We sell to small firms that build electric wheelbarrows and farm carts, plus their dealers, and they keep asking for a driven wheel with the motor in its hub. Please design one: 48 V, 500 W, on a 4.00-8 lug tyre, about 5,000 a year. One wheel has to carry 250 kg, run at 10 km/h or better on firm ground, and start that load on a short one-in-ten ramp. It must drive backwards too, and slow the cart going downhill. People lift these wheels by hand, so 10 kg at most.

It goes into the forks our customers already weld: 6 mm plates, 158 mm between the inner faces, open slots 10.2 mm wide for a flatted M14 x 1.5 axle. The tray clears a 450 mm wheel. Nothing may stick out sideways more than 165 mm from the wheel's middle, or it catches on gateposts. Builders fit their own disc brake (six M5 on a 44 mm circle, 33.2 mm spigot 2 mm high) and their own three-phase controller with 5 V Hall inputs. Expect mud, rain, a garden hose and frost down to -20 °C. A dealer must be able to change bearings and seals without cutting the cable.

Price is middle of the road: it has to outlast the cheap ones, but nobody pays for show. We have our own turning, milling, grinding, welding, winding and assembly. Around us are suppliers for castings, forgings, sheet metal, plastics, rubber, gears, springs, heat treatment, coating and electronics.

# The design

## What 250 kg and a ramp ask for

The load is 250 × 9.81 = 2,450 N. A one-in-ten ramp takes 244 N, and rolling at 3 % about 73 N, so 317 N in all. At a tyre radius of 202 mm that is 64 N m. I set the peak at 80 N m (396 N), which leaves something to accelerate with. For steady running, 500 W at 160 rpm gives 30 N m and 12 km/h. Free speed is 220 rpm.

Heights below count from the tyre's middle plane, positive toward the brake.

## Getting 80 N m out of a small drum

| Option | Result |
|---|---|
| Direct drive | At the same gap shear it needs a stack about 150 mm across and 78 long. That is some 3.3 times the iron, copper and magnets, which weigh 1.9 kg in the geared motor; the wheel goes over 10 kg. |
| Planetary, ring gear fixed | 6:1 with the same teeth, but the 119 mm ring must be held from the axle inside a turning drum, and a turning carrier must drive the shell. |
| Planetary, carrier fixed | 5:1. The ring sits in the drum and drives it directly. **Chosen.** |
| The same with nylon planets | 83 MPa at the tooth root at peak; too much for nylon in repeated use. |

The motor then gives 6 N m rated and 16 N m peak. The stator is 100 mm across and 35 long, so the peak asks for 16,000 / (π × 100 × 35 × 50) = 0.029 MPa of gap shear, which a motor of this kind can give for a short time. It has 18 teeth and 20 magnets, with a 0.5 mm gap.

There is no freewheel, because the wheel must reverse and brake through its motor. The price is that a cart pushed without power drags the rotor along.

## Gears round a hollow-ended axle

The sun gear must pass a 15 mm axle. In module 1, an 18-tooth sun has a 15.5 mm root circle, exactly the bore it needs, so no metal is left. With 22 teeth the wall is 2 mm. Planets of 44 and a ring of 110 teeth follow, and (22 + 110) / 3 is whole, so three planets space evenly.

- **Tooth load:** 16 N m / 3 / 11 mm = 485 N. On a 15 mm face that is about 98 MPa at the sun's root, light for case-hardened steel.
- **Planet bearings:** sun and ring together push 970 N on each planet, or 485 N on each of its two 608s, rated about 1.4 kN static.
- **Planet pins:** they overhang the carrier. The 8 mm journal sees 970 × 7.5 / 50 = 145 MPa at its foot. The 10 mm shank is pressed 0.05 tight into an 8 mm plate.
- **Carrier:** it reacts 16 + 80 = 96 N m through flats 10 mm apart in a 40.5 mm sleeve, at about 115 MPa.

## Axle, fork and wheel bearings

The shell runs on a 6003 at +60 and a 6004 at -57. They take 1.19 and 1.26 kN, against static ratings of about 3.2 and 5 kN. A 6203 on the brake side is 40 mm across, and the M5 threads begin at radius 19.5, so it would cut into them. The 6003 leaves 2 mm.

With the fork plates' middles at ±82, the axle bends with up to 31 N m. Its 14.3 mm circlip groove, at 29 N m, sees 29,000 / 287 = 101 MPa before its notch is counted. Where the flats end, at -34.5, about 100 MPa of bending meets 18,000 / 138 = 130 MPa from the nut. Room for kerbs isn't shown: fatigue at both notches has to be worked out.

The slots alone would take the 80 N m at over 400 MPa, too much for a mild steel fork. So each plate is clamped between two washers keyed to the flats. Nuts at 50 N m give about 18 kN, and four faces at 10 mm radius and 0.15 friction hold some 108 N m, or 81 if paint and settling cost a quarter of the grip, so the clamp must be tried on painted forks.

## Steel in aluminium, frost and heat

Cold loosens steel that sits round aluminium. The laminations are at least 0.03 tight on their hub and lose about 0.02 at -20 °C. The rotor ring is at least 0.065 tight on its bell and loses about 0.04. Both stay tight in this sum, the laminations at worst by less than 0.01; a tongue on each sheet carries the torque in any case. Creep isn't in it: the tightest hub, 0.145 over, is squeezed by up to 0.145 / 60 × 71,000 = 172 MPa, about A380's yield, and heat adds more. The fit after hot running must be calculated, and its band narrowed if the hub yields.

Heat does the opposite where aluminium is outside. The ring gear's 0.08 press is gone some 70 K above assembly temperature. Two 4 mm dowels then carry the torque (667 N each, 53 MPa in shear) and a snap ring keeps the gear on its shoulder. Bearings in aluminium have C3 play. Their 0.02 press goes after some 50 K, and the retaining compound they then need isn't in the model yet.

## Pieces and how they are made

At 5,000 a year, dies and moulds pay.

| Piece | Material | Process and what it asks |
|---|---|---|
| Wheel body | aluminium A380 | die cast with two slides for the rim's well; draft; seats turned |
| Cover, stator hub, rotor bell | aluminium A380 | die cast, even walls; seats turned, holes tapped |
| Axle | 42CrMo4 | turned from tempered bar, milled, drilled, ground |
| Carrier | 42CrMo4 | forged with its sleeve, turned, broached, ground |
| Planet pins | 42CrMo4 | turned, hardened, ground |
| Ring gear | 42CrMo4 | turned from tube, broached right through |
| Sun, planets | 16MnCr5 | turned, hobbed, case-hardened, ground; the sun needs a neck for hob run-out |
| Laminations (70) | M400-50A | stamped and interlocked in the die |
| End insulators | PA6-GF30 V0 | moulded |
| Rotor ring, bearing spacer | S235 | turned from tube |
| Keyed washers | C45 | stamped, hardened, plated |
| Snap ring | spring steel | coiled |
| Hall board | FR4 | etched, soldered |
| Axle cap | TPE | moulded |
| Tyre | natural rubber | cured onto a two-ply nylon carcass |

Drum, 12 spokes and rim are one casting. A separate rim would add a bolted joint that has to run true. One spoke alone under the whole load sees 2,450 / 128 = 19 MPa.

Bearings, seals, circlips, magnets, wire, sensors, tube, fasteners and the lead with its plug are bought.

## Bringing the cable out

Three 2 mm² phase wires and five signal wires share a 6.5 mm jacket in a 7 mm bore. At 15 A rated that is 7.5 A/mm²; 40 A is for seconds. The bore stops at +61.5, where a slanted hole leads to a window above the stator. Resin holds the jacket over 50 mm, so a pull reaches no joint.

Left to run straight out and bend at 36 mm radius, the cable would reach 127 + 36 + 3 = 166 mm before any cover. It turns sideways inside a soft cap instead. That makes a tight bend, 11.5 mm in radius as delivered and tighter in the axle's notch on the vehicle. It doesn't flex in use, but 11.5 / 6.5 = 1.8 diameters is under the usual 3 to 4 for a fixed cable, so the lead's maker must approve it or the cap must grow.

The plug is 10 mm across and passes the keyed washers' 10.3 mm holes, so nut, washers, seal and cover come off over it.

## Assembly and service

1. Shrink the laminations on their hub, fit insulators and wind the coils.
2. Press the stator on the axle; feed, pot and join the cable; screw on the Hall board.
3. Fit the rotor from below, then its circlip and the sun.
4. Slide on the loaded carrier and shim for 0.1 mm of end play.
5. Fit the drum with its bearing, dowels, ring gear and snap ring; close the cover; press in the seals.
6. Mount tube and tyre, then washers, nuts and cap.

Six screws open the cover for service.

## Check against the brief

| Target | Verdict |
|---|---|
| 4.00-8 tyre, under 450 mm | met: 202 mm bead seat, 404 mm outside |
| Fork | met at nominal size: 10 mm flats, and 158 mm over the inner washers, which leaves no play, so the plates must spring a little to take up tolerances |
| Reach of 165 mm | met: 149 mm as delivered |
| 10 kg | 8.5 kg estimated; to be weighed |
| 250 kg | met in bearings for straight running; the axle's fatigue is open; side loads, shocks, tyre and casting to be tested |
| 48 V, 500 W, 10 km/h | 12 km/h by calculation; heating to be tested |
| One-in-ten start | enough force by calculation, 396 N against 317; the peak torque and how long it lasts are to be tested |
| Reverse | met: the gears always stay engaged |
| Builder's controller | met in wiring: three phases, and three Hall sensors fed with 5 V |
| Downhill braking | possible with a controller that brakes; one in ten at full load asks 35 N m, a little over the rated torque, so long descents need the disc brake too, until heating is worked out and tested |
| Brake disc | mount met; a skid at full load asks about 300 N m, to be tested |
| Mud, hose, -20 °C | two lip seals, an O-ring and tight fits; to be tested |
| Service without cutting the cable | met for wheel bearings and seals; rotor and planet bearings lie behind the carrier, which is bonded to the axle and must be warmed and pulled off, to be tested |
| Middle price | not costed |
| Outlasting cheap wheels | not shown: the life of gears, bearings and seals is to be calculated and tested |

Two limits remain. Soft soil at full load draws on the peak torque, so only in bursts. Without power or a fitted brake, the wheel doesn't hold on a slope, and a loaded cart could roll into someone. Safe parking is therefore missed by the wheel alone. A fitting sheet, still to be written, must go with each wheel, call for a disc brake that locks on by hand, and forbid use without one. Before release, it must still be agreed with the builders that every cart gets such a brake, and that brake must be tried with the power off at full load on one in ten, where it has to hold 244 × 0.202 = 49 N m. The model doesn't have this brake, which the builders fit themselves, only the mount for its disc.

design.py (build123d, millimetres) builds the pieces and their assembly, and ends with product, the parts list, where each made piece names the folder of its shop programs. Its other words: bodies: what moves as one, the first standing still; joins: how the copies of a body hold; joints: a tree, each at 0 in the pose drawn; flexible: thin and springy; couples: gears, screws, belts and cables; cables: drawn only; order: each copy with the way it comes from, and how far; show: about six seconds of the product at work; stands: false if it is held, hung or bolted down; mounted: what a wall, door or bench holds; part_of: the larger machine; in_place: wound, tied or threaded where it sits; carries: the load of its use; yearly: how many are made in a year; spec: the ratings, loads, sizes and flows of such a product; drives: what moves each axis; tolerances: datums, sizes and fits that matter, by piece. Part 1 of 2:

FILE: design.py
"""Geared hub motor wheel for electric barrows: 48 V, 500 W, 5:1, with a 4.00-8 lug tyre."""

import copy
import math

from build123d import *


# Heights (_Z) count from the tyre's middle plane toward the cover. Outline points are (radius, height, corner radius).
WHEEL_TURN = 9  # first cover screw and spoke, from +x
TYRE_TURN = -12  # first lug
AXLE_TURN = 60  # flats, key and wire window
CAP_TURN = -18  # cable outlet
SPLIT_TURN = -92  # gap of the spring washers
UP = (Align.CENTER, Align.CENTER, Align.MIN)
DOWN = (Align.CENTER, Align.CENTER, Align.MAX)
LEAD, SMALL_LEAD = 0.5, 0.3  # lead-in chamfers of seats and spigots
SLIP = 0.02  # play of a locating spigot or hub
BEARING_PRESS, PLANET_PRESS = 0.02, 0.01  # the outer rings turn, so their seats grip: N7 in aluminium, M6 in steel
BEARING_LAND, BEARING_RELIEF, SEAL_LAND = 2, 1, 1  # the shell's shoulders touch the outer rings only

# Standard parts
COVER_BEARING = (17, 35, 10, 22.8)  # 6003: bore, outside, width, inner ring's shoulder
FAR_BEARING = (20, 42, 12, 27)  # 6004
ROTOR_BEARING = (15, 32, 9, 20.4)  # 6002
PLANET_BEARING = (8, 22, 7, 12.5)  # 608
COVER_SEAL = (17, 25, 4)  # shaft, bore, width
FAR_SEAL = (20, 30, 5)
AXLE_CLIP = (14.3, 1, 3.6, 2.2, 1.7, 3.4, 3.3)  # DIN 471 15: groove, thickness, lug, back, plier hole, lug width, gap
PIN_CLIP = (7.6, 0.8, 3.2, 1.5, 1.2, 2.4, 1.8)  # DIN 471 8
PLANET_CLIP = (23, 1, 4.2, 2.5, 2, 5.1)  # DIN 472 22: groove, thickness, lug, back, plier hole, gap
CLIP_PLAY = 0.1
SHIM, CARRIER_SHIM = (15, 21, 0.5), (20, 28, 0.5)  # DIN 988
KEY_W, KEY_SUNK, KEY_HUB = 5, 3, 2.3  # DIN 6885 A 5 x 5
KEYWAY_W = KEY_W - 0.02  # P9 in the axle
STATOR_KEY_L = 12
DOWEL_D, DOWEL_L, DOWEL_HOLE_L, DOWEL_PRESS = 4, 24, 25, 0.02  # ISO 2338
BUTTON_HEAD, BOARD_SCREW_L = (5.7, 1.65), 8  # ISO 7380 M3
TIE_W, TIE_T, TIE_HEAD = 2.5, 1, (5, 4.7, 3.6)  # cable tie 2.5 x 100
O_RING = (118, 1.5)

# Rim for an 8 inch tyre
BEAD_R, BEAD_GRIP = 101, 0.08  # 8 inch bead seat
SEAT_R = BEAD_R + BEAD_GRIP / 2
BEAD_Z = 30  # half the width between the flanges
BEAD_W = 11
HEEL_R = 4  # leaves 4 of metal where the flange meets the barrel
LIP_R, LIP_Z = 111.5, 36
LIP_FACE = [(97, 30), (98.5, 33.2, 2.5), (106, 34.4, 2), (107.7, LIP_Z, 1.5)]  # turned bright: a rounded shoulder, a shallow cone and a raised bead
LIP_ROUND = 2
WELL_R = 89.5  # with one side of a bead in the well, the other clears the lip
RIM_INSIDE = [(85.5, 0), (86.1, 14, 4), (96.3, 21.5, 3)]
RIM_OUTSIDE = [(LIP_R, LIP_Z, LIP_ROUND), (LIP_R, BEAD_Z, LIP_ROUND), (SEAT_R, BEAD_Z, HEEL_R), (SEAT_R, BEAD_Z - BEAD_W, 3), (WELL_R, 11.5, 4)]
SPOKES, SPOKE_W, SPOKE_H = 12, 14, 16
SPOKE_RIB, SPOKE_WEB, SPOKE_DRAFT = 2.6, 4, 4
VALVE_TURN, VALVE_HOLE = 75, 11.5  # for a TR87 valve, between two spokes
VALVE_D, VALVE_BEND, VALVE_RISE, VALVE_LEG = 6, 6, 13, 25  # with its cap off, it is hooked through the hole tip first and passes the drum
VALVE_FOOT, VALVE_CAP = (11, 5), (9.5, 11)  # across, long

# Axle
THREAD_D, THREAD_PITCH, FLATS = 14, 1.5, 10  # M14 x 1.5 with flats for a 10 mm fork slot
SHOULDER_Z = 75  # 150 between the shoulders; each end of the fork lies between two keyed washers
THREAD_Z, NECK_ROUND = 86, 0.5  # the necks that bear in the fork are left unthreaded
AXLE_TOP = 127  # inside the nut
AXLE_END, END_LEAD = -109, 2.5  # the chamfer leads carrier and washers onto the flats
MID = -AXLE_END  # the middle plane above the floor
UPPER_D, LOWER_D = COVER_BEARING[0], ROTOR_BEARING[0]
COLLAR_D, COLLAR_Z = 22, (37, 55)
STEP_Z = 22  # the stator's seat ends here
WIRE_BORE, WIRE_BORE_L, WIRE_MOUTH = 7, 65.5, 7.8  # from the end to under the cover's bearing
KNEE_Z, WIRE_SLANT, SLANT_D, SLANT_PAST = AXLE_TOP - WIRE_BORE_L, 30, 6.9, 1.5  # there a slanted hole from the window meets it, and runs on to leave no ridge
WINDOW_Z, WINDOW_W, WINDOW_FLOOR = (38.5, 51.5), 7.2, 1
END_NOTCH = 7  # on the vehicle, the cable is laid sideways into this notch and the cap is pushed down on the axle's end
POTTING_Z, POTTING_L = KNEE_Z + 4, 50
WASHER_D, WASHER_T, WASHER_BORE, WASHER_PLAY = 25, 4, 14.8, 0.3
SPRING_WASHER, SPRING_SET, SPRING_ARC = (15.1, 24.1, 3), 3, 355  # DIN 127 B M14: section 4.5 x 3, 6 high when free
NUT_AF, NUT_H, NUT_FLANGE, NUT_EDGE = 21, 14, 29.9, 2.1  # DIN 6923 M14
NUT_Z = 119  # as delivered; on the vehicle, both nuts are run down onto the fork and tightened to 50 N m
FAR_NUT_Z = -SHOULDER_Z - 2 * WASHER_T - SPRING_WASHER[2] - SPRING_SET  # run on by hand until a fork is fitted

# Gears
# The carrier is fixed, with no freewheel: a barrow reverses, and brakes with its motor
MODULE, PRESSURE_ANGLE, BACKLASH = 1, 20, 0.06
SUN_TEETH, PLANET_TEETH, PLANETS = 22, 44, 3
RING_TEETH = SUN_TEETH + 2 * PLANET_TEETH
ORBIT_R = MODULE * (SUN_TEETH + PLANET_TEETH) / 2
GEAR_Z, GEAR_W = -24.5, 16  # sun and ring
PLANET_W = 2 * PLANET_BEARING[2] + PLANET_CLIP[1]
RING_D, RING_PRESS, RING_TOP = 119, 0.08, GEAR_Z + GEAR_W / 2
SNAP_WIRE, SNAP_GROOVE_D, SNAP_GROOVE_W, SNAP_ARC = 2.5, 122, 2.65, 350  # keeps the ring gear on its shoulder when the drum is hot
SNAP_R = (SNAP_GROOVE_D - SNAP_WIRE) / 2
DOWEL_R, DOWEL_TURN, DOWELS, NOTCH_D = 60, 90, 2, DOWEL_D + 0.1
RING_SEAT_L = 12  # the dowels stand above the seat, so that they clock the ring before the press begins
SUN_BORE, SUN_NECK_D, SUN_NECK_ROUND = 15.5, 19.4, 1.5
SUN_FLANGE_D, SUN_FLANGE_T = 49, 3
SUN_SPIGOT_D, SUN_SPIGOT_H, SUN_RECESS_D = ROTOR_BEARING[1] - BEARING_PRESS - SLIP, 2, 28
SUN_SCREWS, SUN_SCREW_R, SUN_SCREW_L = 6, 20, 10
M3_CLEAR, M3_HEAD, M3_TAP_DEPTH, M3_DRILL_DEPTH = 3.4, 6.72, 8.5, 10.5
CARRIER_Z, CARRIER_D, CARRIER_T = -34.5, 86, 8
CARRIER_HUB_D, CARRIER_H, CARRIER_ROUND = 28, 16, 2
CARRIER_L, JOURNAL_D = SHOULDER_Z + CARRIER_Z, FAR_BEARING[0]  # its sleeve sits on the axle's flats, carries the far bearing and seal, and ends as the fork's shoulder
CARRIER_BORE, CARRIER_FLATS = LOWER_D, FLATS + 2 * SLIP
GUIDE_D = CARRIER_BORE - 2 * SLIP  # the axle in the sleeve, which slides on by hand while the planets find their mesh
GREASE_HOLE_D, GREASE_HOLE_R = 16, 29
PIN_SHANK_D, PIN_PRESS, PIN_COLLAR_D = 10, 0.05, 12  # a heavy press, since the shank alone holds the overhung pin
PIN_COLLAR_H = GEAR_Z - PLANET_W / 2 - CARRIER_Z
PIN_L = PIN_COLLAR_H + PLANET_W + 2

# Drum
DRUM_R, DRUM_Z = 65, 43.5
DRUM_WAIST_R = 65.8  # draft toward the spokes
DRUM_BORE, SPIGOT_D, SPIGOT_H = 120, 121, 6
SCREWS, SCREW_R, SCREW_L, EAR_R, SCREW_BOSS_R = 6, 65, 16, 6, 4.5
M4_CLEAR, M4_HEAD, M4_TAP_DEPTH, M4_DRILL_DEPTH = 4.5, 8.4, 14, 17
SCREW_SUNK = 0.2
BOSS_CORE_AT, BOSS_CORE_R, BOSS_CORE_Z = 65.8, (3.3, 2.6), 15  # the screw bosses are cored from the far side
PITCH = {3: 0.5, 4: 0.7, 5: 0.8}  # ISO 261 coarse
HUB_Z = 71  # both ends of the shell
FAR_BEARING_Z = CARRIER_Z - CARRIER_H - CARRIER_SHIM[2] - FAR_BEARING[2]
FAR_FACE_Z, FAR_BOSS_R, FAR_BOSS_Z, FAR_NOSE_D = -41, 26, -67.5, 38
FAR_OUTSIDE = [(DRUM_R, FAR_FACE_Z, 2), (55, FAR_FACE_Z, 3), (46.5, -48, 6), (FAR_BOSS_R + 0.5, -50, 3)]
FAR_INSIDE = [(22.4, -45.8, 3), (45, -43.7, 3), (53, -36.8, 3), (56.8, -36.5, 1.5)]
RING_SHOULDER_R = 57
FAR_RIBS, FAR_RIB_T, FAR_RIB_Z = 6, 3, -56

# Cover, from its flange's underside
FLANGE_T, COVER_H, COVER_WALL = 3.5, 6.5, 3
CONE_R = (56.5, 51.5)
PAD_R, PAD_H = 31.7, 1  # left as cast round the boss, proud of the turned face
PAD_WALL = 5  # the wall thickens toward the boss
BOSS_R, BOSS_H, BOSS_BLEND = 22, 25.5, 1.5
LOBE_R, LOBE_AT, LOBE_TURN, LOBE_BLEND, LOBE_DRAFT = 6.3, 23, 4, 3, 1.5
BRAKE_HOLES, BRAKE_PCD, PILOT_D = 6, 44, 33.2  # six-bolt disc mount, M5
M5_TAP_DEPTH, M5_DRILL_DEPTH = 9.5, 12
LOBE_CORE_AT, LOBE_CORE_R, LOBE_CORE_Z = 24, 3.5, 10.3  # pockets under the lobes
COVER_SEAT = COLLAR_Z[1] - DRUM_Z
SPIGOT_INSIDE_R = 57
GROOVE_D, GROOVE_W, GROOVE_AT = 118.6, 2, -3  # O-ring 118 x 1.5

# Stator, from the stack's lower face
STATOR_D, STATOR_BORE, SLOTS = 100, 60, 18
LAMINATION_T, LAMINATIONS = 0.5, 70
STACK = LAMINATION_T * LAMINATIONS
TOOTH_W, TOOTH_ROOT, TOOTH_TIP, SLOT_MOUTH = 7.5, 34.5, 46.5, 4.2
TONGUE_W, TONGUE_H, TONGUE_PLAY = 4, 1, 0.1  # each sheet's key, in a groove of the hub
INTERLOCKS, INTERLOCK_R, INTERLOCK_D, INTERLOCK_H, INTERLOCK_TURN = 6, 34, 2, 0.25, 30  # half-shears that lock the sheets into a stack in the die
PEG_D, PEG_L, PEG_HOLE, PEG_ANGLES = 1.9, 2.5, 2, (-110, 110)  # locate the end insulators, on the interlocks' circle
LINER_T, INSULATOR_T, INSULATOR_D, INSULATOR_BORE, INSULATOR_ROUND = 0.25, 2, 99, 64.4, 0.8
GUARD_H, GUARD_T = 4, 1.3
END_TURN, COIL_GAP = 3, 0.3
STATOR_PRESS, STATOR_HUB_PRESS = 0.08, 0.03
STATOR_BORE_BAND = [-0.05, 0.035]  # as punched
STATOR_FLANGE_D, STATOR_BOSS_D, STATOR_WALL, SKIRT_Z = 64, 27, 3, -0.5
STATOR_WEB_Z, STATOR_RIBS, STATOR_RIB_Z = (27, 30), 6, 33.5
BOARD_R, BOARD_SPAN, BOARD_T, BOARD_TURN = (15.5, 51), 140, 1.2, 160
BOARD_Z = STACK + INSULATOR_T + GUARD_H
HALL_R, HALL_ANGLES, HALL_Z = 48.7, (-60, 0, 60), 31  # three slots apart: 120 electrical degrees
HALL_BODY, HALL_LEG_PITCH, HALL_HOLE = (1.5, 4, 3), 1.27, 0.75
POST_AT, POST_R, BOARD_HOLE = 24.5, 3, 3.2  # the board is screwed to three posts of the hub, in line with the sensors
TIE_AT, TIE_ANGLE, BUNDLE_H = 21, -30, 1.8  # a tie through this hole holds the wires under the board
PAD_AT, PAD_ANGLES, PAD_HOLE = 24.5, (18, 24, 30, 36, 42), 1  # +5 V, ground, Hall A, B, C

# Rotor, from the face that carries the sun
POLES, AIR_GAP, MAGNET_T, GLUE_LINE = 20, 0.5, 2.5, 0.05
MAGNET_ARC = 360 / POLES - 0.05  # edge to edge, so that the magnets set their own pitch
MAGNET_R = STATOR_D / 2 + AIR_GAP
YOKE_D, YOKE_BORE, YOKE_Z = 114, 2 * (MAGNET_R + MAGNET_T + GLUE_LINE), (-8, 36)
SPACER_D, SPACER_BORE, SPACER_H, SPACER_CHAMFER = ROTOR_BEARING[1] - 0.2, 28, 5, 0.2
UPPER_ROTOR_BEARING_Z = STEP_Z - SHIM[2] - ROTOR_BEARING[2]
LOWER_ROTOR_BEARING_Z = UPPER_ROTOR_BEARING_Z - SPACER_H - ROTOR_BEARING[2]
BELL_Z = LOWER_ROTOR_BEARING_Z - SUN_SPIGOT_H
BELL_SEAT = STEP_Z - SHIM[2] - BELL_Z
BELL_H, BELL_HUB_R, BELL_LIP_BORE = BELL_SEAT + 2, 19.5, 29.5
BELL_D, BELL_PRESS, BELL_WEB = 108, 0.1, (-7, -4)  # the press carries the motor's torque, also in frost
BELL_FACE_R, BELL_PLATE_T, BELL_RIM_R = 26, 2.5, 51
BELL_BOSS_R, BELL_BOSS_H = 3.7, 13
BELL_WINDOW_D, BELL_WINDOW_R = 12, 41.5

# Cap and cable
CAP_D, CAP_TOP_D, CAP_SKIRT, CAP_H, CAP_WALL = 29, 17.5, 13, 27, 2.2
CAP_Z, CAP_GRIP = NUT_Z + 2.5, 0.2
CAP_RIBS, CAP_RIB_T, CAP_RIB_R = (-120, -60, 60, 120), 1.2, (7.1, 6)  # grip the axle's end once the nut is run down
OUTLET_Z = 138.5
OUTLET_R = OUTLET_Z - AXLE_TOP  # the cable's bend inside the cap
CABLE_D, SLEEVE_D, SLEEVE_END_D, OUTLET_D = 6.5, 9, 7.8, 8.5
SLEEVE_INSIDE, SLEEVE_BEND_R, SLEEVE_BEND, SLEEVE_STEP = 14, 36, 45, 22  # degrees of the cable's two bends
JACKET_END = 15  # from the knee, inside the window
PHASE_D, SIGNAL_D, LINK_D = 2.2, 0.9, 1.5
PLUG_D, PLUG_L = 10, 48  # it passes washers, nut, seal and bearing, and the soft cap stretches over it
CABLE_WAY = [((46, -14, 119), (0.68, -0.05, -0.73)), ((61, -6, 99), (0.2, 0.77, -0.6)), ((58, 32, 83), (-0.25, 0.94, -0.2)), ((33, 80, 78), (-0.62, 0.78, -0.04)),
             ((-12, 117, 76), (-0.84, 0.54, 0)), ((-77, 146, 75), (-0.9, 0.42, -0.03)), ((-174, 199, 67), (-0.87, 0.47, -0.14)),
             ((-217, 222, 60), (-0.87, 0.47, -0.14))]  # point, direction

# Tyre 4.00-8
TYRE_D = 404
SIDEWALL = [(113.5, 36), (124, 43), (137, 50), (150, 53.5), (163, 52), (169, 49.7), (174, 46.5)]  # three arcs
TREAD_FLOOR = [SIDEWALL[-1], (183, 36), (187, 22)]
CENTRE_BAND = [(189, 21), (191, 0)]
TYRE_INSIDE = [(BEAD_R, BEAD_Z - BEAD_W), (108, 21.5, 15), (143, 50, 35), (178, 44, 24), (185, 0, 80)]
CARCASS_T, TUBE_WALL = 1.6, 1.2
TURN_UP = [(BEAD_R, 24.5), (113.5, 27.7)]  # the plies round each bead wire
SIDE_RINGS, SIDE_RING_R = [(117.5, 38.7), (124, 43), (144, 52.5), (150, 53.4)], 0.8
LUGS = 11  # a side
LUG_ROOT, LUG_SHOULDER, LUG_CROWN = (151.5, 53.9), (188, 55), (199, 28)
LUG_FLARE = 0.34  # flanks slope about 19 degrees
LUG_ROWS = [(57, 188, -10.5, 10.5, 0.24, 0.07), (42, 194, -7.5, 14, 0.3, 0.25), (24, 199, 3, 27, LUG_FLARE, LUG_FLARE), (6, 200, 18, 43, LUG_FLARE, LUG_FLARE),
            (-5, 200, 20, 46, LUG_FLARE, LUG_FLARE), (-11, 200, 23, 43, LUG_FLARE, LUG_FLARE)]  # height, crown radius, both flanks, their flare
POCKET, POCKET_DEPTH = [(159.5, -8), (183, -5), (183, 4.5), (159.5, 4)], 3
WHISKER_D, WHISKER_L, WHISKER_RISE, WHISKER_Y = 2, 22, 48, 8.5  # vent spew
SIDE_WHISKERS = [(129, 46, 2, 13), (141.5, 51.5, -6, 15), (141.5, 51.5, 6, 15), (120.8, 41, 16, 6)]  # radius, height, angle from a lug, length
KNURL_PITCH, KNURL_COLUMNS, KNURL_PIT, KNURL_DEPTH = 6, 18, 4, 1
TREAD_SEAM = -10  # where one pitch of the tread begins


def polar(r, angle, z=0):
    return Vector(r * math.cos(math.radians(angle)), r * math.sin(math.radians(angle)), z)


def both_sides(half):
    """An outline that is symmetric about the middle plane, from its upper half."""
    return [*half, *[(r, -z, *corner) for r, z, *corner in reversed(half) if z]]


def outline(points, plane=Plane.XZ):
    """A closed sketch through points; a third number rounds that corner."""
    with BuildSketch(plane) as sketch:
        Polygon(*[p[:2] for p in points], align=None)
        for x, y, *corner in points:
            if corner:
                fillet(sketch.vertices().sort_by_distance((x, y, 0))[0], corner[0])
    return sketch.sketch


def ring_section(bore, outside, low, high, chamfer_by=LEAD):
    """The section of a ring with its four edges broken."""
    a, b, c = bore / 2, outside / 2, chamfer_by
    return outline([(a + c, low), (b - c, low), (b, low + c), (b, high - c), (b - c, high), (a + c, high), (a, high - c), (a, low + c)])


def tapped_hole(d, tapped, drilled):
    """A blind tapped hole below z = 0, with its countersink and the drill's point."""
    core = (d - PITCH[d]) / 2
    with BuildPart() as hole:
        revolve(outline([(0, 0), (d / 2 + 0.2, 0), (d / 2, -0.2), (d / 2, -tapped), (core, -tapped), (core, -drilled), (0, -drilled - 0.6 * core)]), Axis.Z)
    return hole.part


def half_tooth(teeth, r, backlash):
    """Half the angle, in degrees, that an involute tooth fills at radius r."""
    alpha = math.radians(PRESSURE_ANGLE)
    roll = math.acos(min(1, MODULE * teeth / 2 * math.cos(alpha) / r))
    return math.degrees((math.pi / 2 - backlash / MODULE) / teeth + math.tan(alpha) - alpha - math.tan(roll) + roll)


def spur_sketch(teeth):
    """An outer gear with a tooth on +x and round roots."""
    pitch_r, step = MODULE * teeth / 2, 360 / teeth
    radii = [pitch_r + MODULE * k for k in (-0.95, -0.5, 0, 0.5, 1)]
    flank = lambda at, side: [polar(r, at + side * half_tooth(teeth, r, BACKLASH)) for r in radii]
    edges = []
    for at in [k * step for k in range(teeth)]:
        rising, falling = flank(at, -1), flank(at, 1)
        edges += [Edge.make_spline(rising), Edge.make_three_point_arc(rising[-1], polar(radii[-1], at), falling[-1]), Edge.make_spline(falling[::-1]),
                  Edge.make_three_point_arc(falling[0], polar(pitch_r - 1.25 * MODULE, at + step / 2), flank(at + step, -1)[0])]
    return Face(Wire(edges))


def ring_gaps():
    """For each gap of the ring gear, three points on either flank; a tooth lies on +x."""
    radii = [MODULE * (RING_TEETH / 2 + k) for k in (-1, 0.1, 1.25)]
    return [[[polar(r, (k + 0.5) * 360 / RING_TEETH + side * half_tooth(RING_TEETH, r, -BACKLASH)) for r in radii[::-side]] for side in (-1, 1)] for k in range(RING_TEETH)]


def slot_points(reach):
    """A winding slot that lies on +x, from its mouth at radius reach, round both teeth's flanks."""
    half = 180 / SLOTS
    on_tooth = lambda x: Vector(x, -TOOTH_W / 2).rotate(Axis.Z, half)
    under_tip = (TOOTH_TIP - SLOT_MOUTH / 2 * math.sin(math.radians(half))) / math.cos(math.radians(half))
    side = [(reach, SLOT_MOUTH / 2), (under_tip, SLOT_MOUTH / 2), tuple(on_tooth(TOOTH_TIP))[:2], tuple(on_tooth(TOOTH_ROOT))[:2]]
    return both_sides([*side, (TOOTH_ROOT / math.cos(math.radians(half)), 0)])


def toothed_sketch(outside, bore):
    slot = outline(slot_points(STATOR_D / 2 + 1), Plane.XY)
    with BuildSketch() as star:
        Circle(outside / 2)
        Circle(bore / 2, mode=Mode.SUBTRACT)
        with PolarLocations(0, SLOTS):
            add(slot, mode=Mode.SUBTRACT)
    return star.sketch


def make_spoke():
    lean, edge = math.tan(math.radians(SPOKE_DRAFT)), SPOKE_W / 2
    top = edge - lean * SPOKE_H / 2
    trough = top - SPOKE_RIB - lean * (SPOKE_H - SPOKE_WEB) / 2
    quarter = [(trough, SPOKE_WEB / 2, 1), (top - SPOKE_RIB, SPOKE_H / 2, 1), (top, SPOKE_H / 2, 1), (edge, 0)]
    right = both_sides(quarter)
    with BuildPart() as spoke:
        extrude(outline([*right, *[(-y, *rest) for y, *rest in reversed(right)]], Plane.YZ.offset(DRUM_R - 2)), RIM_INSIDE[0][0] - DRUM_R + 4, dir=(1, 0, 0))
    return spoke.part


def drum_bore():
    """The drum's turned inside, from the cover's face to the ring gear's shoulder."""
    floor = RING_TOP - GEAR_W
    return [(SPIGOT_D / 2 + LEAD, DRUM_Z), (SPIGOT_D / 2, DRUM_Z - 2 * LEAD), (SPIGOT_D / 2, DRUM_Z - SPIGOT_H - 1), (DRUM_BORE / 2, DRUM_Z - SPIGOT_H - 2),
            (DRUM_BORE / 2, floor + RING_SEAT_L + 2 * LEAD), (RING_D / 2, floor + RING_SEAT_L), (RING_D / 2, floor), (RING_SHOULDER_R, floor)]


def bearing_bore(bearing, seal, floor, way):
    """A seat of the shell from its mouth, along way, to the shoulder, which falls away from the inner ring toward the seal."""
    r, mouth = (bearing[1] - BEARING_PRESS) / 2, floor - way * (bearing[2] + 1)
    return [(r + 1, mouth), (r, mouth + way), (r, floor), (r - BEARING_LAND, floor), (seal[1] / 2 - SEAL_LAND, floor + way * BEARING_RELIEF)]


def far_bearing_bore():
    return bearing_bore(FAR_BEARING, FAR_SEAL, FAR_BEARING_Z, -1)


def seal_bore(seal, face, inward):
    r, floor = seal[1] / 2, face + inward * seal[2]
    return [(r + LEAD, face), (r, face + inward * 2 * LEAD), (r, floor), (r - SEAL_LAND, floor)]


def drum_fittings(top):
    """Spokes, screw bosses up to that height, and the far wall's ribs."""
    spoke = make_spoke()
    with BuildPart() as boss:
        with BuildSketch(Plane.XY.offset(top)):
            with Locations((SCREW_R, 0)):
                Circle(SCREW_BOSS_R)
        extrude(amount=SPOKE_WEB / 4 - top, taper=-1)
    with BuildPart() as rib:
        root = FAR_BOSS_R - 2
        for z, thick, reach in ((FAR_RIB_Z, FAR_RIB_T - 1, FAR_BOSS_R + 3), (FAR_OUTSIDE[2][1] + 1, FAR_RIB_T, FAR_OUTSIDE[2][0] - 1)):
            with BuildSketch(Plane.XY.offset(z)):
                with Locations((root, 0)):
                    Rectangle(reach - root, thick, align=(Align.MIN, Align.CENTER))
        loft()
    return [[place * one for place in PolarLocations(0, count)] for one, count in ((spoke, SPOKES), (boss.part, SCREWS), (rib.part, FAR_RIBS))]


def boss_cores():
    with BuildPart() as cores:
        with Locations((0, 0, FAR_FACE_Z - 1)):
            with PolarLocations(BOSS_CORE_AT, SCREWS):
                Cone(*BOSS_CORE_R, BOSS_CORE_Z - FAR_FACE_Z + 1, align=UP)
    return cores.part


def make_wheel_body():
    fittings, cores, hole = drum_fittings(DRUM_Z), boss_cores(), tapped_hole(4, M4_TAP_DEPTH, M4_DRILL_DEPTH)
    far_boss = [(FAR_BOSS_R, FAR_BOSS_Z + LEAD), (FAR_BOSS_R - LEAD, FAR_BOSS_Z), (FAR_NOSE_D / 2, FAR_BOSS_Z), (FAR_NOSE_D / 2, -HUB_Z)]
    with BuildPart() as body:
        revolve(outline([(0, DRUM_Z), (DRUM_R, DRUM_Z), (DRUM_WAIST_R, 0), *FAR_OUTSIDE, *far_boss, (0, -HUB_Z)]), Axis.Z)
        revolve(outline(both_sides([*RIM_INSIDE, *LIP_FACE, *RIM_OUTSIDE])), Axis.Z)
        for pattern in fittings:
            add(pattern)
        add(cores, mode=Mode.SUBTRACT)
        revolve(outline([(0, DRUM_Z), *drum_bore(), *FAR_INSIDE[::-1], *far_bearing_bore(), *seal_bore(FAR_SEAL, -HUB_Z, 1)[::-1], (0, -HUB_Z)]), Axis.Z, mode=Mode.SUBTRACT)
        with Locations((0, 0, RING_TOP)):
            Cylinder(SNAP_GROOVE_D / 2, SNAP_GROOVE_W, align=UP, mode=Mode.SUBTRACT)
        with Locations((0, 0, DRUM_Z)):
            with PolarLocations(SCREW_R, SCREWS):
                add(hole, mode=Mode.SUBTRACT)
        with Locations((0, 0, FAR_FACE_Z)):
            with PolarLocations(DOWEL_R, DOWELS, DOWEL_TURN):
                Cylinder((DOWEL_D - DOWEL_PRESS) / 2, DOWEL_HOLE_L, align=UP, mode=Mode.SUBTRACT)
                Cone(DOWEL_D / 2 + SMALL_LEAD, SMALL_LEAD, DOWEL_D / 2, align=UP, mode=Mode.SUBTRACT)
        with BuildSketch(Plane(polar(WELL_R + 1, VALVE_TURN), z_dir=polar(-1, VALVE_TURN))):
            Circle(VALVE_HOLE / 2)
        extrude(amount=WELL_R - RIM_INSIDE[0][0] + 2, mode=Mode.SUBTRACT)
    return body.part


def brake_boss(height):
    """The six-lobed boss up to that height, with draft, blended into its pad."""
    foot = COVER_H + PAD_H
    grow = (BOSS_H - foot) * math.tan(math.radians(LOBE_DRAFT))
    with BuildPart() as boss:
        with BuildSketch(Plane.XY.offset(foot)) as lobes:
            Circle(BOSS_R + grow)
            with PolarLocations(LOBE_AT, BRAKE_HOLES, LOBE_TURN):
                Circle(LOBE_R + grow)
            fillet([v for v in lobes.vertices() if Vector(v).length < LOBE_AT], LOBE_BLEND)
        extrude(amount=height - foot, taper=LOBE_DRAFT)
        with Locations((0, 0, COVER_H)):
            Cone(PAD_R + PAD_H, PAD_R, PAD_H, align=UP)
        fillet(boss.faces().filter_by(Plane.XY).sort_by(Axis.Z)[1].inner_wires()[0].edges(), BOSS_BLEND)
    return boss.part


def cover_inside():
    """The cover's cast inside, from the spigot's end to the mouth of the bearing seat."""
    under_pad = COVER_H + PAD_H - PAD_WALL
    return [(SPIGOT_INSIDE_R, -SPIGOT_H), (SPIGOT_INSIDE_R - 0.6, 0, 2), (CONE_R[1] - 0.8, COVER_H - COVER_WALL, 3), (PAD_R + 2, under_pad), (COVER_BEARING[1] / 2 + 1.5, under_pad, 3)]


def cover_bearing_bore():
    return bearing_bore(COVER_BEARING, COVER_SEAL, COVER_SEAT + COVER_BEARING[2], 1)


def cover_flange(low, high):
    """The flange with its six ears and its draft, between two heights."""
    with BuildPart() as plate:
        with BuildSketch(Plane.XY.offset(low)) as flange:
            Circle(DRUM_R + 0.2)
            with PolarLocations(SCREW_R, SCREWS):
                Circle(EAR_R + 0.2)
            fillet([v for v in flange.vertices() if Vector(v).length < DRUM_R + 1], 2)
        extrude(amount=high - low, taper=3)
    return plate.part


def lobe_cores():
    with BuildPart() as cores:
        with BuildSketch():
            with PolarLocations(LOBE_CORE_AT, BRAKE_HOLES, LOBE_TURN):
                Circle(LOBE_CORE_R)
        extrude(amount=LOBE_CORE_Z, taper=4)
        fillet(cores.edges().group_by(Axis.Z)[-1], 1)
    return cores.part


def make_cover():
    top, r = HUB_Z - DRUM_Z, (SPIGOT_D - 2 * SLIP) / 2
    hole = tapped_hole(5, M5_TAP_DEPTH, M5_DRILL_DEPTH)
    flange, boss, cores = cover_flange(0, FLANGE_T), brake_boss(BOSS_H), lobe_cores()
    with BuildPart() as cover:
        add(flange)
        revolve(outline([(0, -SPIGOT_H), (r - LEAD, -SPIGOT_H), (r, LEAD - SPIGOT_H), (r, 0), (CONE_R[0], FLANGE_T), (CONE_R[1], COVER_H), (0, COVER_H)]), Axis.Z)
        add(boss)
        Cylinder(PILOT_D / 2, top, align=UP)
        chamfer(cover.edges().group_by(Axis.Z)[-1], LEAD)
        revolve(outline([(0, -SPIGOT_H), *cover_inside(), *cover_bearing_bore(), *seal_bore(COVER_SEAL, top, -1)[::-1], (0, top)]), Axis.Z, mode=Mode.SUBTRACT)
        add(cores, mode=Mode.SUBTRACT)
        with BuildSketch(Plane.XZ):
            with Locations((GROOVE_D / 2, GROOVE_AT)):
                Rectangle(GROOVE_W, GROOVE_W, align=(Align.MIN, Align.CENTER))
        revolve(axis=Axis.Z, mode=Mode.SUBTRACT)
        with Locations((0, 0, FLANGE_T)):
            with PolarLocations(SCREW_R, SCREWS):
                CounterSinkHole(M4_CLEAR / 2, M4_HEAD / 2 + SCREW_SUNK, FLANGE_T, 90)
        with Locations((0, 0, BOSS_H)):
            with PolarLocations(BRAKE_PCD / 2, BRAKE_HOLES, LOBE_TURN):
                add(hole, mode=Mode.SUBTRACT)
    return cover.part


def axle_upper():
    """The axle's outline from the cable end to the collar."""
    t, u, c = THREAD_D / 2, UPPER_D / 2, COLLAR_D / 2
    return [(t - 1, AXLE_TOP), (t, AXLE_TOP - 1), (t, SHOULDER_Z, NECK_ROUND), (u - SMALL_LEAD, SHOULDER_Z), (u, SHOULDER_Z - 1), (u, COLLAR_Z[1]), (c, COLLAR_Z[1])]


def axle_lower():
    """The axle's outline from the far end to the collar."""
    t, g, w, u, c = THREAD_D / 2, GUIDE_D / 2, LOWER_D / 2, UPPER_D / 2, COLLAR_D / 2
    return [(t - END_LEAD, AXLE_END), (t, AXLE_END + END_LEAD), (t, -SHOULDER_Z), (g, 2 - SHOULDER_Z), (g, CARRIER_Z), (w, CARRIER_Z + LEAD), (w, STEP_Z),
            (u - SMALL_LEAD, STEP_Z), (u, STEP_Z + 0.8), (u, COLLAR_Z[0]), (c, COLLAR_Z[0])]


AXLE_GROOVE_Z = LOWER_ROTOR_BEARING_Z - AXLE_CLIP[1] - CLIP_PLAY  # its lower edge
KEY_Z = (STEP_Z + COLLAR_Z[0]) / 2
FLAT_ENDS = (SHOULDER_Z, CARRIER_Z)
CABLE_SLOTS = [(sum(WINDOW_Z) / 2, WINDOW_Z[1] - WINDOW_Z[0]), (AXLE_TOP, 2 * END_NOTCH)]  # middle, length
SLANT = Plane((0, 0, KNEE_Z), (0, 1, 0), Vector(0, 0, -1).rotate(Axis.Y, -WIRE_SLANT))  # from the knee out through the window


def make_axle():
    r = WIRE_BORE / 2
    with BuildPart() as axle:
        revolve(outline([(0, AXLE_TOP), *axle_upper(), *axle_lower()[::-1], (0, AXLE_END)]), Axis.Z)
        with BuildSketch(Plane.XZ):
            with Locations((AXLE_CLIP[0] / 2, AXLE_GROOVE_Z)):
                Rectangle(1, AXLE_CLIP[1] + CLIP_PLAY, align=Align.MIN)
        revolve(axis=Axis.Z, mode=Mode.SUBTRACT)
        for z, way in zip(FLAT_ENDS, (UP, DOWN)):
            with Locations(*[(side * FLATS, 0, z) for side in (-1, 1)]):
                Box(FLATS, COLLAR_D, AXLE_TOP, align=way, mode=Mode.SUBTRACT)
        with BuildSketch(Plane.YZ.offset(UPPER_D / 2 - KEY_SUNK)):
            with Locations((0, KEY_Z)):
                SlotOverall(STATOR_KEY_L, KEYWAY_W, rotation=90)
        extrude(amount=KEY_W, mode=Mode.SUBTRACT)
        revolve(outline([(0, AXLE_TOP), (WIRE_MOUTH / 2, AXLE_TOP), (r, AXLE_TOP - (WIRE_MOUTH / 2 - r) / math.tan(math.radians(30))), (r, KNEE_Z), (0, KNEE_Z - 0.6 * r)]), Axis.Z, mode=Mode.SUBTRACT)
        with BuildSketch(Plane.YZ.offset(WINDOW_FLOOR)):
            for z, length in CABLE_SLOTS:
                with Locations((0, z)):
                    SlotOverall(length, WINDOW_W, rotation=90)
        extrude(amount=COLLAR_D, mode=Mode.SUBTRACT)
        with Locations(SLANT.offset(-SLANT_PAST)):
            Cylinder(SLANT_D / 2, 2 * COLLAR_D, align=UP, mode=Mode.SUBTRACT)
            Cone(0, SLANT_D / 2, 0.3 * SLANT_D, align=DOWN, mode=Mode.SUBTRACT)
    return axle.part


def make_window_seal():
    """Silicone that beds the jacket's end and the wires in the axle's window, and keeps out water."""
    with BuildPart() as seal:
        with BuildSketch(Plane.YZ.offset(WIRE_BORE / 2)):
            with Locations((0, sum(WINDOW_Z) / 2)):
                SlotOverall(WINDOW_Z[1] - WINDOW_Z[0], WINDOW_W, rotation=90)
        extrude(amount=(COLLAR_D - WIRE_BORE) / 2)
    return seal.part


def make_cable_potting():
    """Resin that bonds the cable's jacket into the axle's bore, so that a pull on the cable reaches no wire."""
    with BuildPart() as potting:
        Cylinder(WIRE_BORE / 2, POTTING_L, align=UP)
        Hole(CABLE_D / 2)
    return potting.part


POSTS = [polar(POST_AT, BOARD_TURN + angle, BOARD_Z) for angle in HALL_ANGLES]
PEGS = [polar(INTERLOCK_R, angle) for angle in PEG_ANGLES]


def stator_hub_sections():
    """The cast faces of the stator hub: the hollow below its web, and the one above."""
    rim, boss, (low, high) = STATOR_BORE / 2 - STATOR_WALL, STATOR_BOSS_D / 2, STATOR_WEB_Z
    return ([(rim + 0.5, SKIRT_Z), (rim - 0.5, low, 1.5), (boss + 0.4, low, 1.5), (boss, STEP_Z)],
            [(boss, COLLAR_Z[0]), (boss + 0.5, high, 1.5), (rim - 0.3, high, 1.5), (rim + 0.3, COLLAR_Z[0])])


def stator_hub_fittings():
    """The ribs on the hub's web, and the posts that three of them carry."""
    foot = STATOR_WEB_Z[1] - 0.5
    with BuildPart() as fittings:
        with BuildSketch(Plane.XY.offset(foot)):
            with PolarLocations((STATOR_BORE + STATOR_BOSS_D) / 4 - 1.5, STATOR_RIBS, BOARD_TURN):
                Rectangle((STATOR_BORE - STATOR_BOSS_D) / 2 - 1, STATOR_WALL)
        extrude(amount=STATOR_RIB_Z - foot, taper=6)
        with Locations(*POSTS):
            Cone(POST_R + 0.5, POST_R, BOARD_Z - foot, align=DOWN)
    return fittings.part


def make_stator_hub():
    (below, above), fittings, hole = stator_hub_sections(), stator_hub_fittings(), tapped_hole(3, M3_TAP_DEPTH, M3_DRILL_DEPTH)
    r, bore, top = (STATOR_BORE + STATOR_PRESS) / 2, (UPPER_D - STATOR_HUB_PRESS) / 2, COLLAR_Z[0]
    with BuildPart() as hub:
        revolve(outline([*below, (bore + LEAD, STEP_Z), (bore, STEP_Z + LEAD), (bore, top - LEAD), (bore + LEAD, top), *above,
                         (STATOR_FLANGE_D / 2, top), (STATOR_FLANGE_D / 2, STACK), (r, STACK), (r, SKIRT_Z + SMALL_LEAD), (r - SMALL_LEAD, SKIRT_Z)]), Axis.Z)
        add(fittings)
        with Locations(*POSTS):
            add(hole, mode=Mode.SUBTRACT)
        with Locations((STATOR_BORE / 2 - TONGUE_H - TONGUE_PLAY, 0, SKIRT_Z)):
            Box(STATOR_WALL + TONGUE_H, TONGUE_W + TONGUE_PLAY, top - SKIRT_Z, align=(Align.MIN, Align.CENTER, Align.MIN), mode=Mode.SUBTRACT)
        with Locations((0, 0, STEP_Z)):
            Box(UPPER_D / 2 + KEY_HUB, KEY_W, top - STEP_Z, align=(Align.MIN, Align.CENTER, Align.MIN), mode=Mode.SUBTRACT)
    return hub.part


def make_lamination():
    star = toothed_sketch(STATOR_D, STATOR_BORE)
    with BuildPart() as lamination:
        with BuildSketch():
            add(star)
            with Locations((STATOR_BORE / 2, 0)):
                Rectangle(2 * TONGUE_H, TONGUE_W)
            with Locations(*PEGS):
                Circle(PEG_HOLE / 2, mode=Mode.SUBTRACT)
        extrude(amount=LAMINATION_T)
        with PolarLocations(INTERLOCK_R, INTERLOCKS, INTERLOCK_TURN):
            Cylinder(INTERLOCK_D / 2, INTERLOCK_H, align=DOWN)
            with Locations((0, 0, LAMINATION_T)):
                Cylinder(INTERLOCK_D / 2, INTERLOCK_H, align=DOWN, mode=Mode.SUBTRACT)
    return lamination.part


def guard(width):
    """A drafted tab that keeps an end turn on its tooth."""
    with BuildPart() as tab:
        for z, draft in ((0, 0), (GUARD_H, 0.2)):
            with BuildSketch(Plane.XY.offset(INSULATOR_T + z)):
                Rectangle(GUARD_T - draft, width - draft)
        loft(ruled=True)
    return tab.part


def tooth_corners():
    """What is rounded off the two edges of an insulator's arm, where the wire bends over them."""
    with BuildPart() as corners:
        with BuildSketch(Plane.YZ.offset(TOOTH_ROOT)):
            Rectangle(TOOTH_W, INSULATOR_T, align=(Align.CENTER, Align.MIN))
            RectangleRounded(TOOTH_W, 2 * INSULATOR_T, INSULATOR_ROUND, mode=Mode.SUBTRACT)
        extrude(amount=TOOTH_TIP - TOOTH_ROOT)
    return corners.part


def make_end_insulator():
    star, corners = toothed_sketch(INSULATOR_D, INSULATOR_BORE), tooth_corners()
    guards = [(TOOTH_TIP + 0.2 + GUARD_T / 2, guard(TOOTH_W + 2)), (TOOTH_ROOT - 0.2 - GUARD_T / 2, guard(3))]
    with BuildPart() as insulator:
        extrude(star, INSULATOR_T)
        with PolarLocations(0, SLOTS, 180 / SLOTS):
            add(corners, mode=Mode.SUBTRACT)
        for r, tab in guards:
            with PolarLocations(r, SLOTS, 180 / SLOTS):
                add(tab)
        with PolarLocations(INTERLOCK_R, INTERLOCKS, INTERLOCK_TURN):
            Cylinder(INTERLOCK_D / 2 + 0.2, 2 * INTERLOCK_H, align=UP, mode=Mode.SUBTRACT)  # room for the last sheet's half-shears
        with Locations(*PEGS):
            Cone(PEG_D / 2 - 0.15, PEG_D / 2, PEG_L, align=DOWN)
    return insulator.part


def make_slot_liner():
    """It runs on through both end insulators, so that it stands 2 proud of the iron."""
    walls = slot_points(0)[1:-1]
    with BuildPart() as liner:
        with BuildSketch():
            Polygon(*walls, align=None)
            offset(amount=-LINER_T, kind=Kind.INTERSECTION, mode=Mode.SUBTRACT)
            with Locations((TOOTH_TIP, 0)):
                Rectangle(SLOT_MOUTH, SLOT_MOUTH + 0.4, mode=Mode.SUBTRACT)
        extrude(amount=STACK + 2 * INSULATOR_T)
    return liner.part


def make_coil():
    """Eleven turns of three 0.85 mm wires round a tooth that points along +x."""
    wide, high = TOOTH_W + 2 * LINER_T, STACK + 2 * INSULATOR_T
    with BuildPart() as coil:
        for x in (TOOTH_ROOT + LINER_T, TOOTH_TIP - LINER_T):
            with BuildSketch(Plane.YZ.offset(x)):
                RectangleRounded(2 * (x * math.tan(math.pi / SLOTS) - COIL_GAP), high + 2 * END_TURN, END_TURN - 0.5)
        loft()
        Box(STATOR_D, wide, high, mode=Mode.SUBTRACT)
    return coil.part


def make_hall_board():
    half = BOARD_SPAN / 2
    with BuildPart() as board:
        with BuildSketch():
            with BuildLine():
                outer, inner = [CenterArc((0, 0), r, -half, BOARD_SPAN) for r in BOARD_R[::-1]]
                Line(outer @ 0, inner @ 0)
                Line(outer @ 1, inner @ 1)
            make_face()
            with Locations(*[polar(PAD_AT, a) for a in PAD_ANGLES]):
                Circle(PAD_HOLE / 2, mode=Mode.SUBTRACT)
            with Locations(*[polar(HALL_R, a) + polar(k * HALL_LEG_PITCH, a + 90) for a in HALL_ANGLES for k in (-1, 0, 1)]):
                Circle(HALL_HOLE / 2, mode=Mode.SUBTRACT)
            with Locations(*[polar(POST_AT, a) for a in HALL_ANGLES], polar(TIE_AT, TIE_ANGLE)):
                Circle(BOARD_HOLE / 2, mode=Mode.SUBTRACT)
        extrude(amount=BOARD_T)
    return board.part


def make_hall_sensor():
    with BuildPart() as sensor:
        Box(*HALL_BODY, align=UP)
        chamfer(sensor.edges().filter_by(Axis.Z).group_by(Axis.X)[-1], 0.6)
        with GridLocations(0, HALL_LEG_PITCH, 1, 3):
            Box(0.4, 0.4, BOARD_Z + BOARD_T + 1 - HALL_Z, align=UP)
    return sensor.part


def make_cable_tie():
    """Drawn round the board's inner rim and the wires under it; the board's underside is z = 0."""
    wide, high = TIE_AT - TIE_T - BOARD_R[0] + 0.1, BOARD_T + BUNDLE_H
    with BuildPart() as tie:
        with BuildSketch(Plane.XZ):
            with Locations((TIE_AT - TIE_T - wide / 2, BOARD_T - high / 2)):
                RectangleRounded(wide + 2 * TIE_T, high + 2 * TIE_T, TIE_T)
                Rectangle(wide, high, mode=Mode.SUBTRACT)
        extrude(amount=TIE_W / 2, both=True)
        with Locations((TIE_AT - TIE_T / 2, 0, -BUNDLE_H)):
            Box(*TIE_HEAD, align=DOWN)
    return tie.part


def bell_faces():
    """The bell's cast faces: underneath from the sun's face outward, and on top from the rim to the hub's end."""
    low, high = BELL_WEB
    return ([(BELL_FACE_R, 0, 1), (BELL_FACE_R + 4.5, low, 3)],
            [(BELL_RIM_R, -BELL_Z), (BELL_RIM_R - 0.5, high, 1.5), (BELL_FACE_R + 6, high, 1.5), (BELL_FACE_R + 1.8, BELL_PLATE_T, 3), (BELL_HUB_R + 0.6, BELL_PLATE_T, 1.5), (BELL_HUB_R, BELL_H)])


def bell_bore():
    r = (ROTOR_BEARING[1] - BEARING_PRESS) / 2
    return [(r + LEAD, 0), (r, LEAD), (r, BELL_SEAT), (BELL_LIP_BORE / 2, BELL_SEAT), (BELL_LIP_BORE / 2, BELL_H)]


def bell_blank(section):
    """The bell as turned from a section, with its screw bosses and windows."""
    with BuildPart() as bell:
        with BuildSketch(Plane.XY.offset(BELL_BOSS_H)):
            with PolarLocations(SUN_SCREW_R, SUN_SCREWS):
                Circle(BELL_BOSS_R)
        extrude(amount=1 - BELL_BOSS_H, taper=-3)
        revolve(outline(section), Axis.Z)
        with BuildSketch(Plane.XY.offset(BELL_WEB[0])):
            with PolarLocations(BELL_WINDOW_R, SUN_SCREWS, 180 / SUN_SCREWS):
                Circle(BELL_WINDOW_D / 2)
        extrude(amount=BELL_WEB[1] - BELL_WEB[0], taper=-6, mode=Mode.SUBTRACT)
    return bell.part


def make_rotor_bell():
    under, top = bell_faces()
    r, hole = (BELL_D + BELL_PRESS) / 2, tapped_hole(3, M3_TAP_DEPTH, M3_DRILL_DEPTH)
    blank = bell_blank([(0, 0), *under, (r, BELL_WEB[0]), (r, -BELL_Z - LEAD), (r - LEAD, -BELL_Z), *top, (0, BELL_H)])
    with BuildPart() as bell:
        add(blank)
        revolve(outline([(0, 0), *bell_bore(), (0, BELL_H)]), Axis.Z, mode=Mode.SUBTRACT)
        with PolarLocations(SUN_SCREW_R, SUN_SCREWS):
            add(hole, rotation=(180, 0, 0), mode=Mode.SUBTRACT)
    return bell.part


def make_rotor_ring():
    (low, high), r, seat, bore = YOKE_Z, YOKE_D / 2, BELL_D / 2, YOKE_BORE / 2
    with BuildPart() as ring:
        revolve(outline([(seat + LEAD, low), (r - LEAD, low), (r, low + LEAD), (r, high - LEAD), (r - LEAD, high), (bore + LEAD, high), (bore, high - LEAD), (bore, 0), (seat, 0), (seat, low + LEAD)]), Axis.Z)
    return ring.part


def make_magnet():
    with BuildPart() as magnet:
        with BuildSketch(Plane.XZ.rotated((0, 0, -MAGNET_ARC / 2))):
            with Locations((MAGNET_R, 0)):
                Rectangle(MAGNET_T, STACK, align=Align.MIN)
        revolve(axis=Axis.Z, revolution_arc=MAGNET_ARC)
    return magnet.part


def make_bearing_spacer():
    with BuildPart() as spacer:
        revolve(ring_section(SPACER_BORE, SPACER_D, 0, SPACER_H, SPACER_CHAMFER), Axis.Z)
    return spacer.part


SUN_TEETH_Z = GEAR_Z - GEAR_W / 2 - BELL_Z  # the sun's free end, from its flange


def make_sun_gear():
    teeth = spur_sketch(SUN_TEETH)
    spigot, flange, neck, bore = SUN_SPIGOT_D / 2, SUN_FLANGE_D / 2, SUN_NECK_D / 2, SUN_BORE / 2
    tip, end = MODULE * (SUN_TEETH / 2 + 1), SUN_TEETH_Z
    with BuildPart() as sun:
        extrude(Plane.XY.offset(end) * teeth, GEAR_W, dir=(0, 0, 1))
        revolve(outline([(tip - LEAD, end), (tip + LEAD, end), (tip + LEAD, end + 2 * LEAD)]), Axis.Z, mode=Mode.SUBTRACT)  # leads the planets into mesh
        revolve(outline([(0, 0), (SUN_RECESS_D / 2, 0), (SUN_RECESS_D / 2, SUN_SPIGOT_H), (spigot - SMALL_LEAD, SUN_SPIGOT_H), (spigot, SUN_SPIGOT_H - SMALL_LEAD), (spigot, 0),
                         (flange, 0), (flange, -SUN_FLANGE_T), (neck, -SUN_FLANGE_T, SUN_NECK_ROUND), (neck, end + GEAR_W), (0, end + GEAR_W)]), Axis.Z)
        Hole(bore)
        with Locations(Plane.XY.offset(-SUN_FLANGE_T).location * Rot(180, 0, 0)):
            with PolarLocations(SUN_SCREW_R, SUN_SCREWS):
                CounterSinkHole(M3_CLEAR / 2, M3_HEAD / 2, SUN_FLANGE_T, 90)
    return sun.part


def make_planet_gear():
    teeth = spur_sketch(PLANET_TEETH)
    half, tip = PLANET_W / 2, MODULE * (PLANET_TEETH / 2 + 1)
    with BuildPart() as planet:
        extrude(teeth, half, both=True)
        for side in (-1, 1):
            revolve(outline([(tip - LEAD, side * half), (tip + LEAD, side * half), (tip + LEAD, side * (half - 2 * LEAD))]), Axis.Z, mode=Mode.SUBTRACT)
        r, groove = (PLANET_BEARING[1] - PLANET_PRESS) / 2, (PLANET_CLIP[1] + CLIP_PLAY) / 2
        revolve(outline(both_sides([(0, half), (r + LEAD, half), (r, half - LEAD), (r, groove), (PLANET_CLIP[0] / 2, groove)])), Axis.Z, mode=Mode.SUBTRACT)
    return planet.part


def make_ring_gear():
    gaps, edges = ring_gaps(), []
    for (rising, falling), (following, _) in zip(gaps, gaps[1:] + gaps[:1]):
        edges += [Edge.make_three_point_arc(*rising), Edge.make_line(rising[-1], falling[0]), Edge.make_three_point_arc(*falling), Edge.make_line(falling[-1], following[0])]
    with BuildPart() as ring:
        revolve(ring_section(MODULE * (RING_TEETH - 2) - 0.2, RING_D + RING_PRESS, -GEAR_W / 2, GEAR_W / 2), Axis.Z)
        extrude(Face(Wire(edges)), GEAR_W, both=True, mode=Mode.SUBTRACT)
        with Locations((0, 0, -GEAR_W / 2)):
            with PolarLocations(DOWEL_R, DOWELS):
                Cylinder(NOTCH_D / 2, GEAR_W, align=UP, mode=Mode.SUBTRACT)
                Cone(NOTCH_D / 2 + LEAD, LEAD, NOTCH_D / 2, align=UP, mode=Mode.SUBTRACT)
    return ring.part


def make_snap_ring():
    with BuildPart() as ring:
        with BuildSketch(Plane.XZ):
            with Locations((SNAP_R, 0)):
                Circle(SNAP_WIRE / 2)
        revolve(axis=Axis.Z, revolution_arc=SNAP_ARC)
    return ring.part


def flatted(d, flats):
    """A round hole with two flats, which face along x."""
    with BuildSketch() as hole:
        Circle(d / 2)
        Rectangle(flats, d, mode=Mode.INTERSECT)
    return hole.sketch


def carrier_sleeve():
    """The carrier's outline from the fork's shoulder to the back of its plate."""
    journal, hub = JOURNAL_D / 2, CARRIER_HUB_D / 2
    return [(journal - SMALL_LEAD, -CARRIER_L), (journal, 1 - CARRIER_L), (journal, -CARRIER_H), (hub - LEAD, -CARRIER_H), (hub, LEAD - CARRIER_H), (hub, -CARRIER_T, CARRIER_ROUND)]

def make_carrier():
    r, bore = CARRIER_D / 2, flatted(CARRIER_BORE, CARRIER_FLATS)
    with BuildPart() as carrier:
        revolve(outline([(0, -CARRIER_L), *carrier_sleeve(), (r, -CARRIER_T), (r, -LEAD), (r - LEAD, 0), (0, 0)]), Axis.Z)
        extrude(bore, -CARRIER_L, mode=Mode.SUBTRACT)
        with PolarLocations(ORBIT_R, PLANETS):
            CounterSinkHole(PIN_SHANK_D / 2, PIN_SHANK_D / 2 + SMALL_LEAD, None, 90)
        with PolarLocations(GREASE_HOLE_R, PLANETS, 180 / PLANETS):
            Hole(GREASE_HOLE_D / 2)
    return carrier.part


def make_planet_pin():
    shank, collar, journal = (PIN_SHANK_D + PIN_PRESS) / 2, PIN_COLLAR_D / 2, PLANET_BEARING[0] / 2
    with BuildPart() as pin:
        revolve(outline([(0, -CARRIER_T), (shank - LEAD, -CARRIER_T), (shank, LEAD - CARRIER_T), (shank, 0), (collar, 0), (collar, PIN_COLLAR_H),
                         (journal, PIN_COLLAR_H), (journal, PIN_L - SMALL_LEAD), (journal - SMALL_LEAD, PIN_L), (0, PIN_L)]), Axis.Z)
        with BuildSketch(Plane.XZ):
            with Locations((PIN_CLIP[0] / 2, PIN_COLLAR_H + PLANET_W)):
                Rectangle(1, PIN_CLIP[1] + CLIP_PLAY, align=Align.MIN)
        revolve(axis=Axis.Z, mode=Mode.SUBTRACT)
    return pin.part


def make_torque_washer():
    hole = flatted(WASHER_BORE, FLATS + WASHER_PLAY)
    with BuildPart() as washer:
        Cylinder(WASHER_D / 2, WASHER_T, align=UP)
        extrude(hole, WASHER_T, mode=Mode.SUBTRACT)
    return washer.part


def cap_outside():
    return [(0, 0), (CAP_D / 2, 0), (CAP_D / 2 - 0.3, CAP_SKIRT, 4), (CAP_TOP_D / 2, CAP_H, 1.2), (0, CAP_H)]


def cap_room():
    """The hexagon that grips the nut, and the ribbed room above it for the cable."""
    socket = NUT_Z + NUT_H - CAP_Z
    with BuildPart() as rib:
        for z, r, thick in zip((socket, CAP_H - CAP_WALL), CAP_RIB_R, (CAP_RIB_T, CAP_RIB_T + 0.3)):
            with BuildSketch(Plane.XY.offset(z)):
                with Locations((r, 0)):
                    Rectangle(CAP_D / 2 - r, thick, align=(Align.MIN, Align.CENTER))
        loft()
    with BuildPart() as room:
        with BuildSketch():
            RegularPolygon(NUT_AF / 2, 6, major_radius=False)
        extrude(amount=socket, taper=math.degrees(math.atan(CAP_GRIP / socket)))
        Cone(CAP_D / 2 - 0.4, NUT_AF / 2 - 0.5, 1.8, align=UP)  # sits on the nut's flange
        revolve(outline([(0, socket), (NUT_AF / 2 - 0.3, socket), (NUT_AF / 2 - 0.5, CAP_SKIRT + 4), (CAP_TOP_D / 2 - CAP_WALL + 0.7, CAP_H - CAP_WALL, 1), (0, CAP_H - CAP_WALL)]), Axis.Z)
        with Locations(*[Rot(0, 0, angle) for angle in CAP_RIBS]):
            add(rib.part, mode=Mode.SUBTRACT)
    return room.part


def make_axle_cap():
    room = cap_room()
    with BuildPart() as cap:
        revolve(outline(cap_outside()), Axis.Z)
        add(room, mode=Mode.SUBTRACT)
        with BuildSketch(Plane.YZ):
            with Locations((0, OUTLET_Z - CAP_Z)):
                Circle(OUTLET_D / 2)
        extrude(amount=CAP_D, mode=Mode.SUBTRACT)
    return cap.part


def lug_crown():
    return Edge.make_spline([Vector(r, 0, z) for r, z in (LUG_SHOULDER, LUG_CROWN, (TYRE_D / 2, 0), (LUG_CROWN[0], -LUG_CROWN[1]))])


def lug_flanks(row, x):
    """Where the two flanks of one row lie at x: they point at the axle and flare toward the root."""
    z, r, back, front, back_flare, front_flare = row
    aim = (back + front) / 2 / r
    return back + (aim + back_flare) * (x - r), front + (aim - front_flare) * (x - r)


def make_lug():
    inner, outer, crown = LUG_ROOT[0] - 5, TYRE_D / 2 + 5, lug_crown()
    under = Wire.make_polygon([crown @ 1, (LUG_ROOT[0], 0, -LUG_CROWN[1]), (LUG_ROOT[0], 0, LUG_ROOT[1]), crown @ 0], close=False)
    with BuildPart() as lug:
        for row in LUG_ROWS:
            with BuildSketch(Plane.XY.offset(row[0])):
                Polygon(*[(x, lug_flanks(row, x)[side]) for x, side in ((inner, 0), (outer, 0), (outer, 1), (inner, 1))], align=None)
        loft()
        revolve(Face(Wire([crown, *under.edges()])).rotate(Axis.Z, -45), Axis.Z, 90, mode=Mode.INTERSECT)
        with BuildSketch(Plane.XY.offset(LUG_SHOULDER[1] + 0.5)):
            Polygon(*POCKET, align=None)
        extrude(amount=-POCKET_DEPTH, taper=15, mode=Mode.SUBTRACT)
    return lug.part


def make_whiskers():
    """The vent spew that goes with one lug."""
    with BuildPart() as whiskers:
        for y in (-WHISKER_Y, WHISKER_Y):
            with BuildSketch(Plane((LUG_SHOULDER[0] - 3.5, y, LUG_SHOULDER[1] - 2), z_dir=Vector(1, 0, 0).rotate(Axis.Y, -WHISKER_RISE))):
                Circle(WHISKER_D / 2)
            extrude(amount=WHISKER_L)
        for r, z, angle, length in SIDE_WHISKERS:
            with Locations(polar(r, angle, z - 2)):
                Cylinder(WHISKER_D / 2, length + 2, align=UP)
    return whiskers.part


def inside_lug(p):
    """How far a point lies within the first lug's flanks; negative outside them."""
    for upper, lower in zip(LUG_ROWS, LUG_ROWS[1:]):
        if lower[0] <= p.Z <= upper[0]:
            share = (p.Z - lower[0]) / (upper[0] - lower[0])
            back, front = lug_flanks([a + share * (b - a) for a, b in zip(lower, upper)], p.X)
            return min(p.Y - back, front - p.Y, p.Z - LUG_ROWS[-1][0])
    return -MID


def knurl(meridian, keep):
    """Staggered diamond pits along a meridian, over one pitch of the tread, wherever keep(point) holds."""
    step, rows = 360 / LUGS / KNURL_COLUMNS, int(meridian.length / (KNURL_PITCH / 2))
    mouth = [polar(0.6 * KNURL_PIT, angle, 0.2 * KNURL_DEPTH) for angle in range(0, 360, 90)]
    pit = Solid(Shell([Face(Wire.make_polygon(side)) for side in [mouth, *[(a, b, (0, 0, -KNURL_DEPTH)) for a, b in zip(mouth, mouth[1:] + mouth[:1])]]]))
    places = []
    for row in range(1, rows):
        along = meridian % (row / rows)
        seat = Plane(meridian @ (row / rows), along, (-along.Z, 0, along.X)).location
        places += [Rot(0, 0, TREAD_SEAM + (column + row % 2 / 2) * step) * seat for column in range(KNURL_COLUMNS)]
    return [pit.moved(place) for place in places if keep(place.position)]


def air_room():
    return outline(both_sides([(0, TYRE_INSIDE[0][1]), *TYRE_INSIDE]))


def carcass_outside(thick=CARCASS_T):
    """The section that the plies enclose, with the plies themselves."""
    room, beads = air_room(), outline(both_sides(TURN_UP))
    with BuildSketch(Plane.XZ) as section:
        add([Plane.XZ.to_local_coords(offset(room, thick, mode=Mode.PRIVATE)), Plane.XZ.to_local_coords(beads)])
        Rectangle(2 * BEAD_R, TYRE_D, mode=Mode.SUBTRACT)
    return section.sketch


def make_carcass():
    outside, room = carcass_outside(), air_room()
    with BuildPart() as carcass:
        revolve(outside, Axis.Z)
        revolve(room, Axis.Z, mode=Mode.SUBTRACT)
    return carcass.part
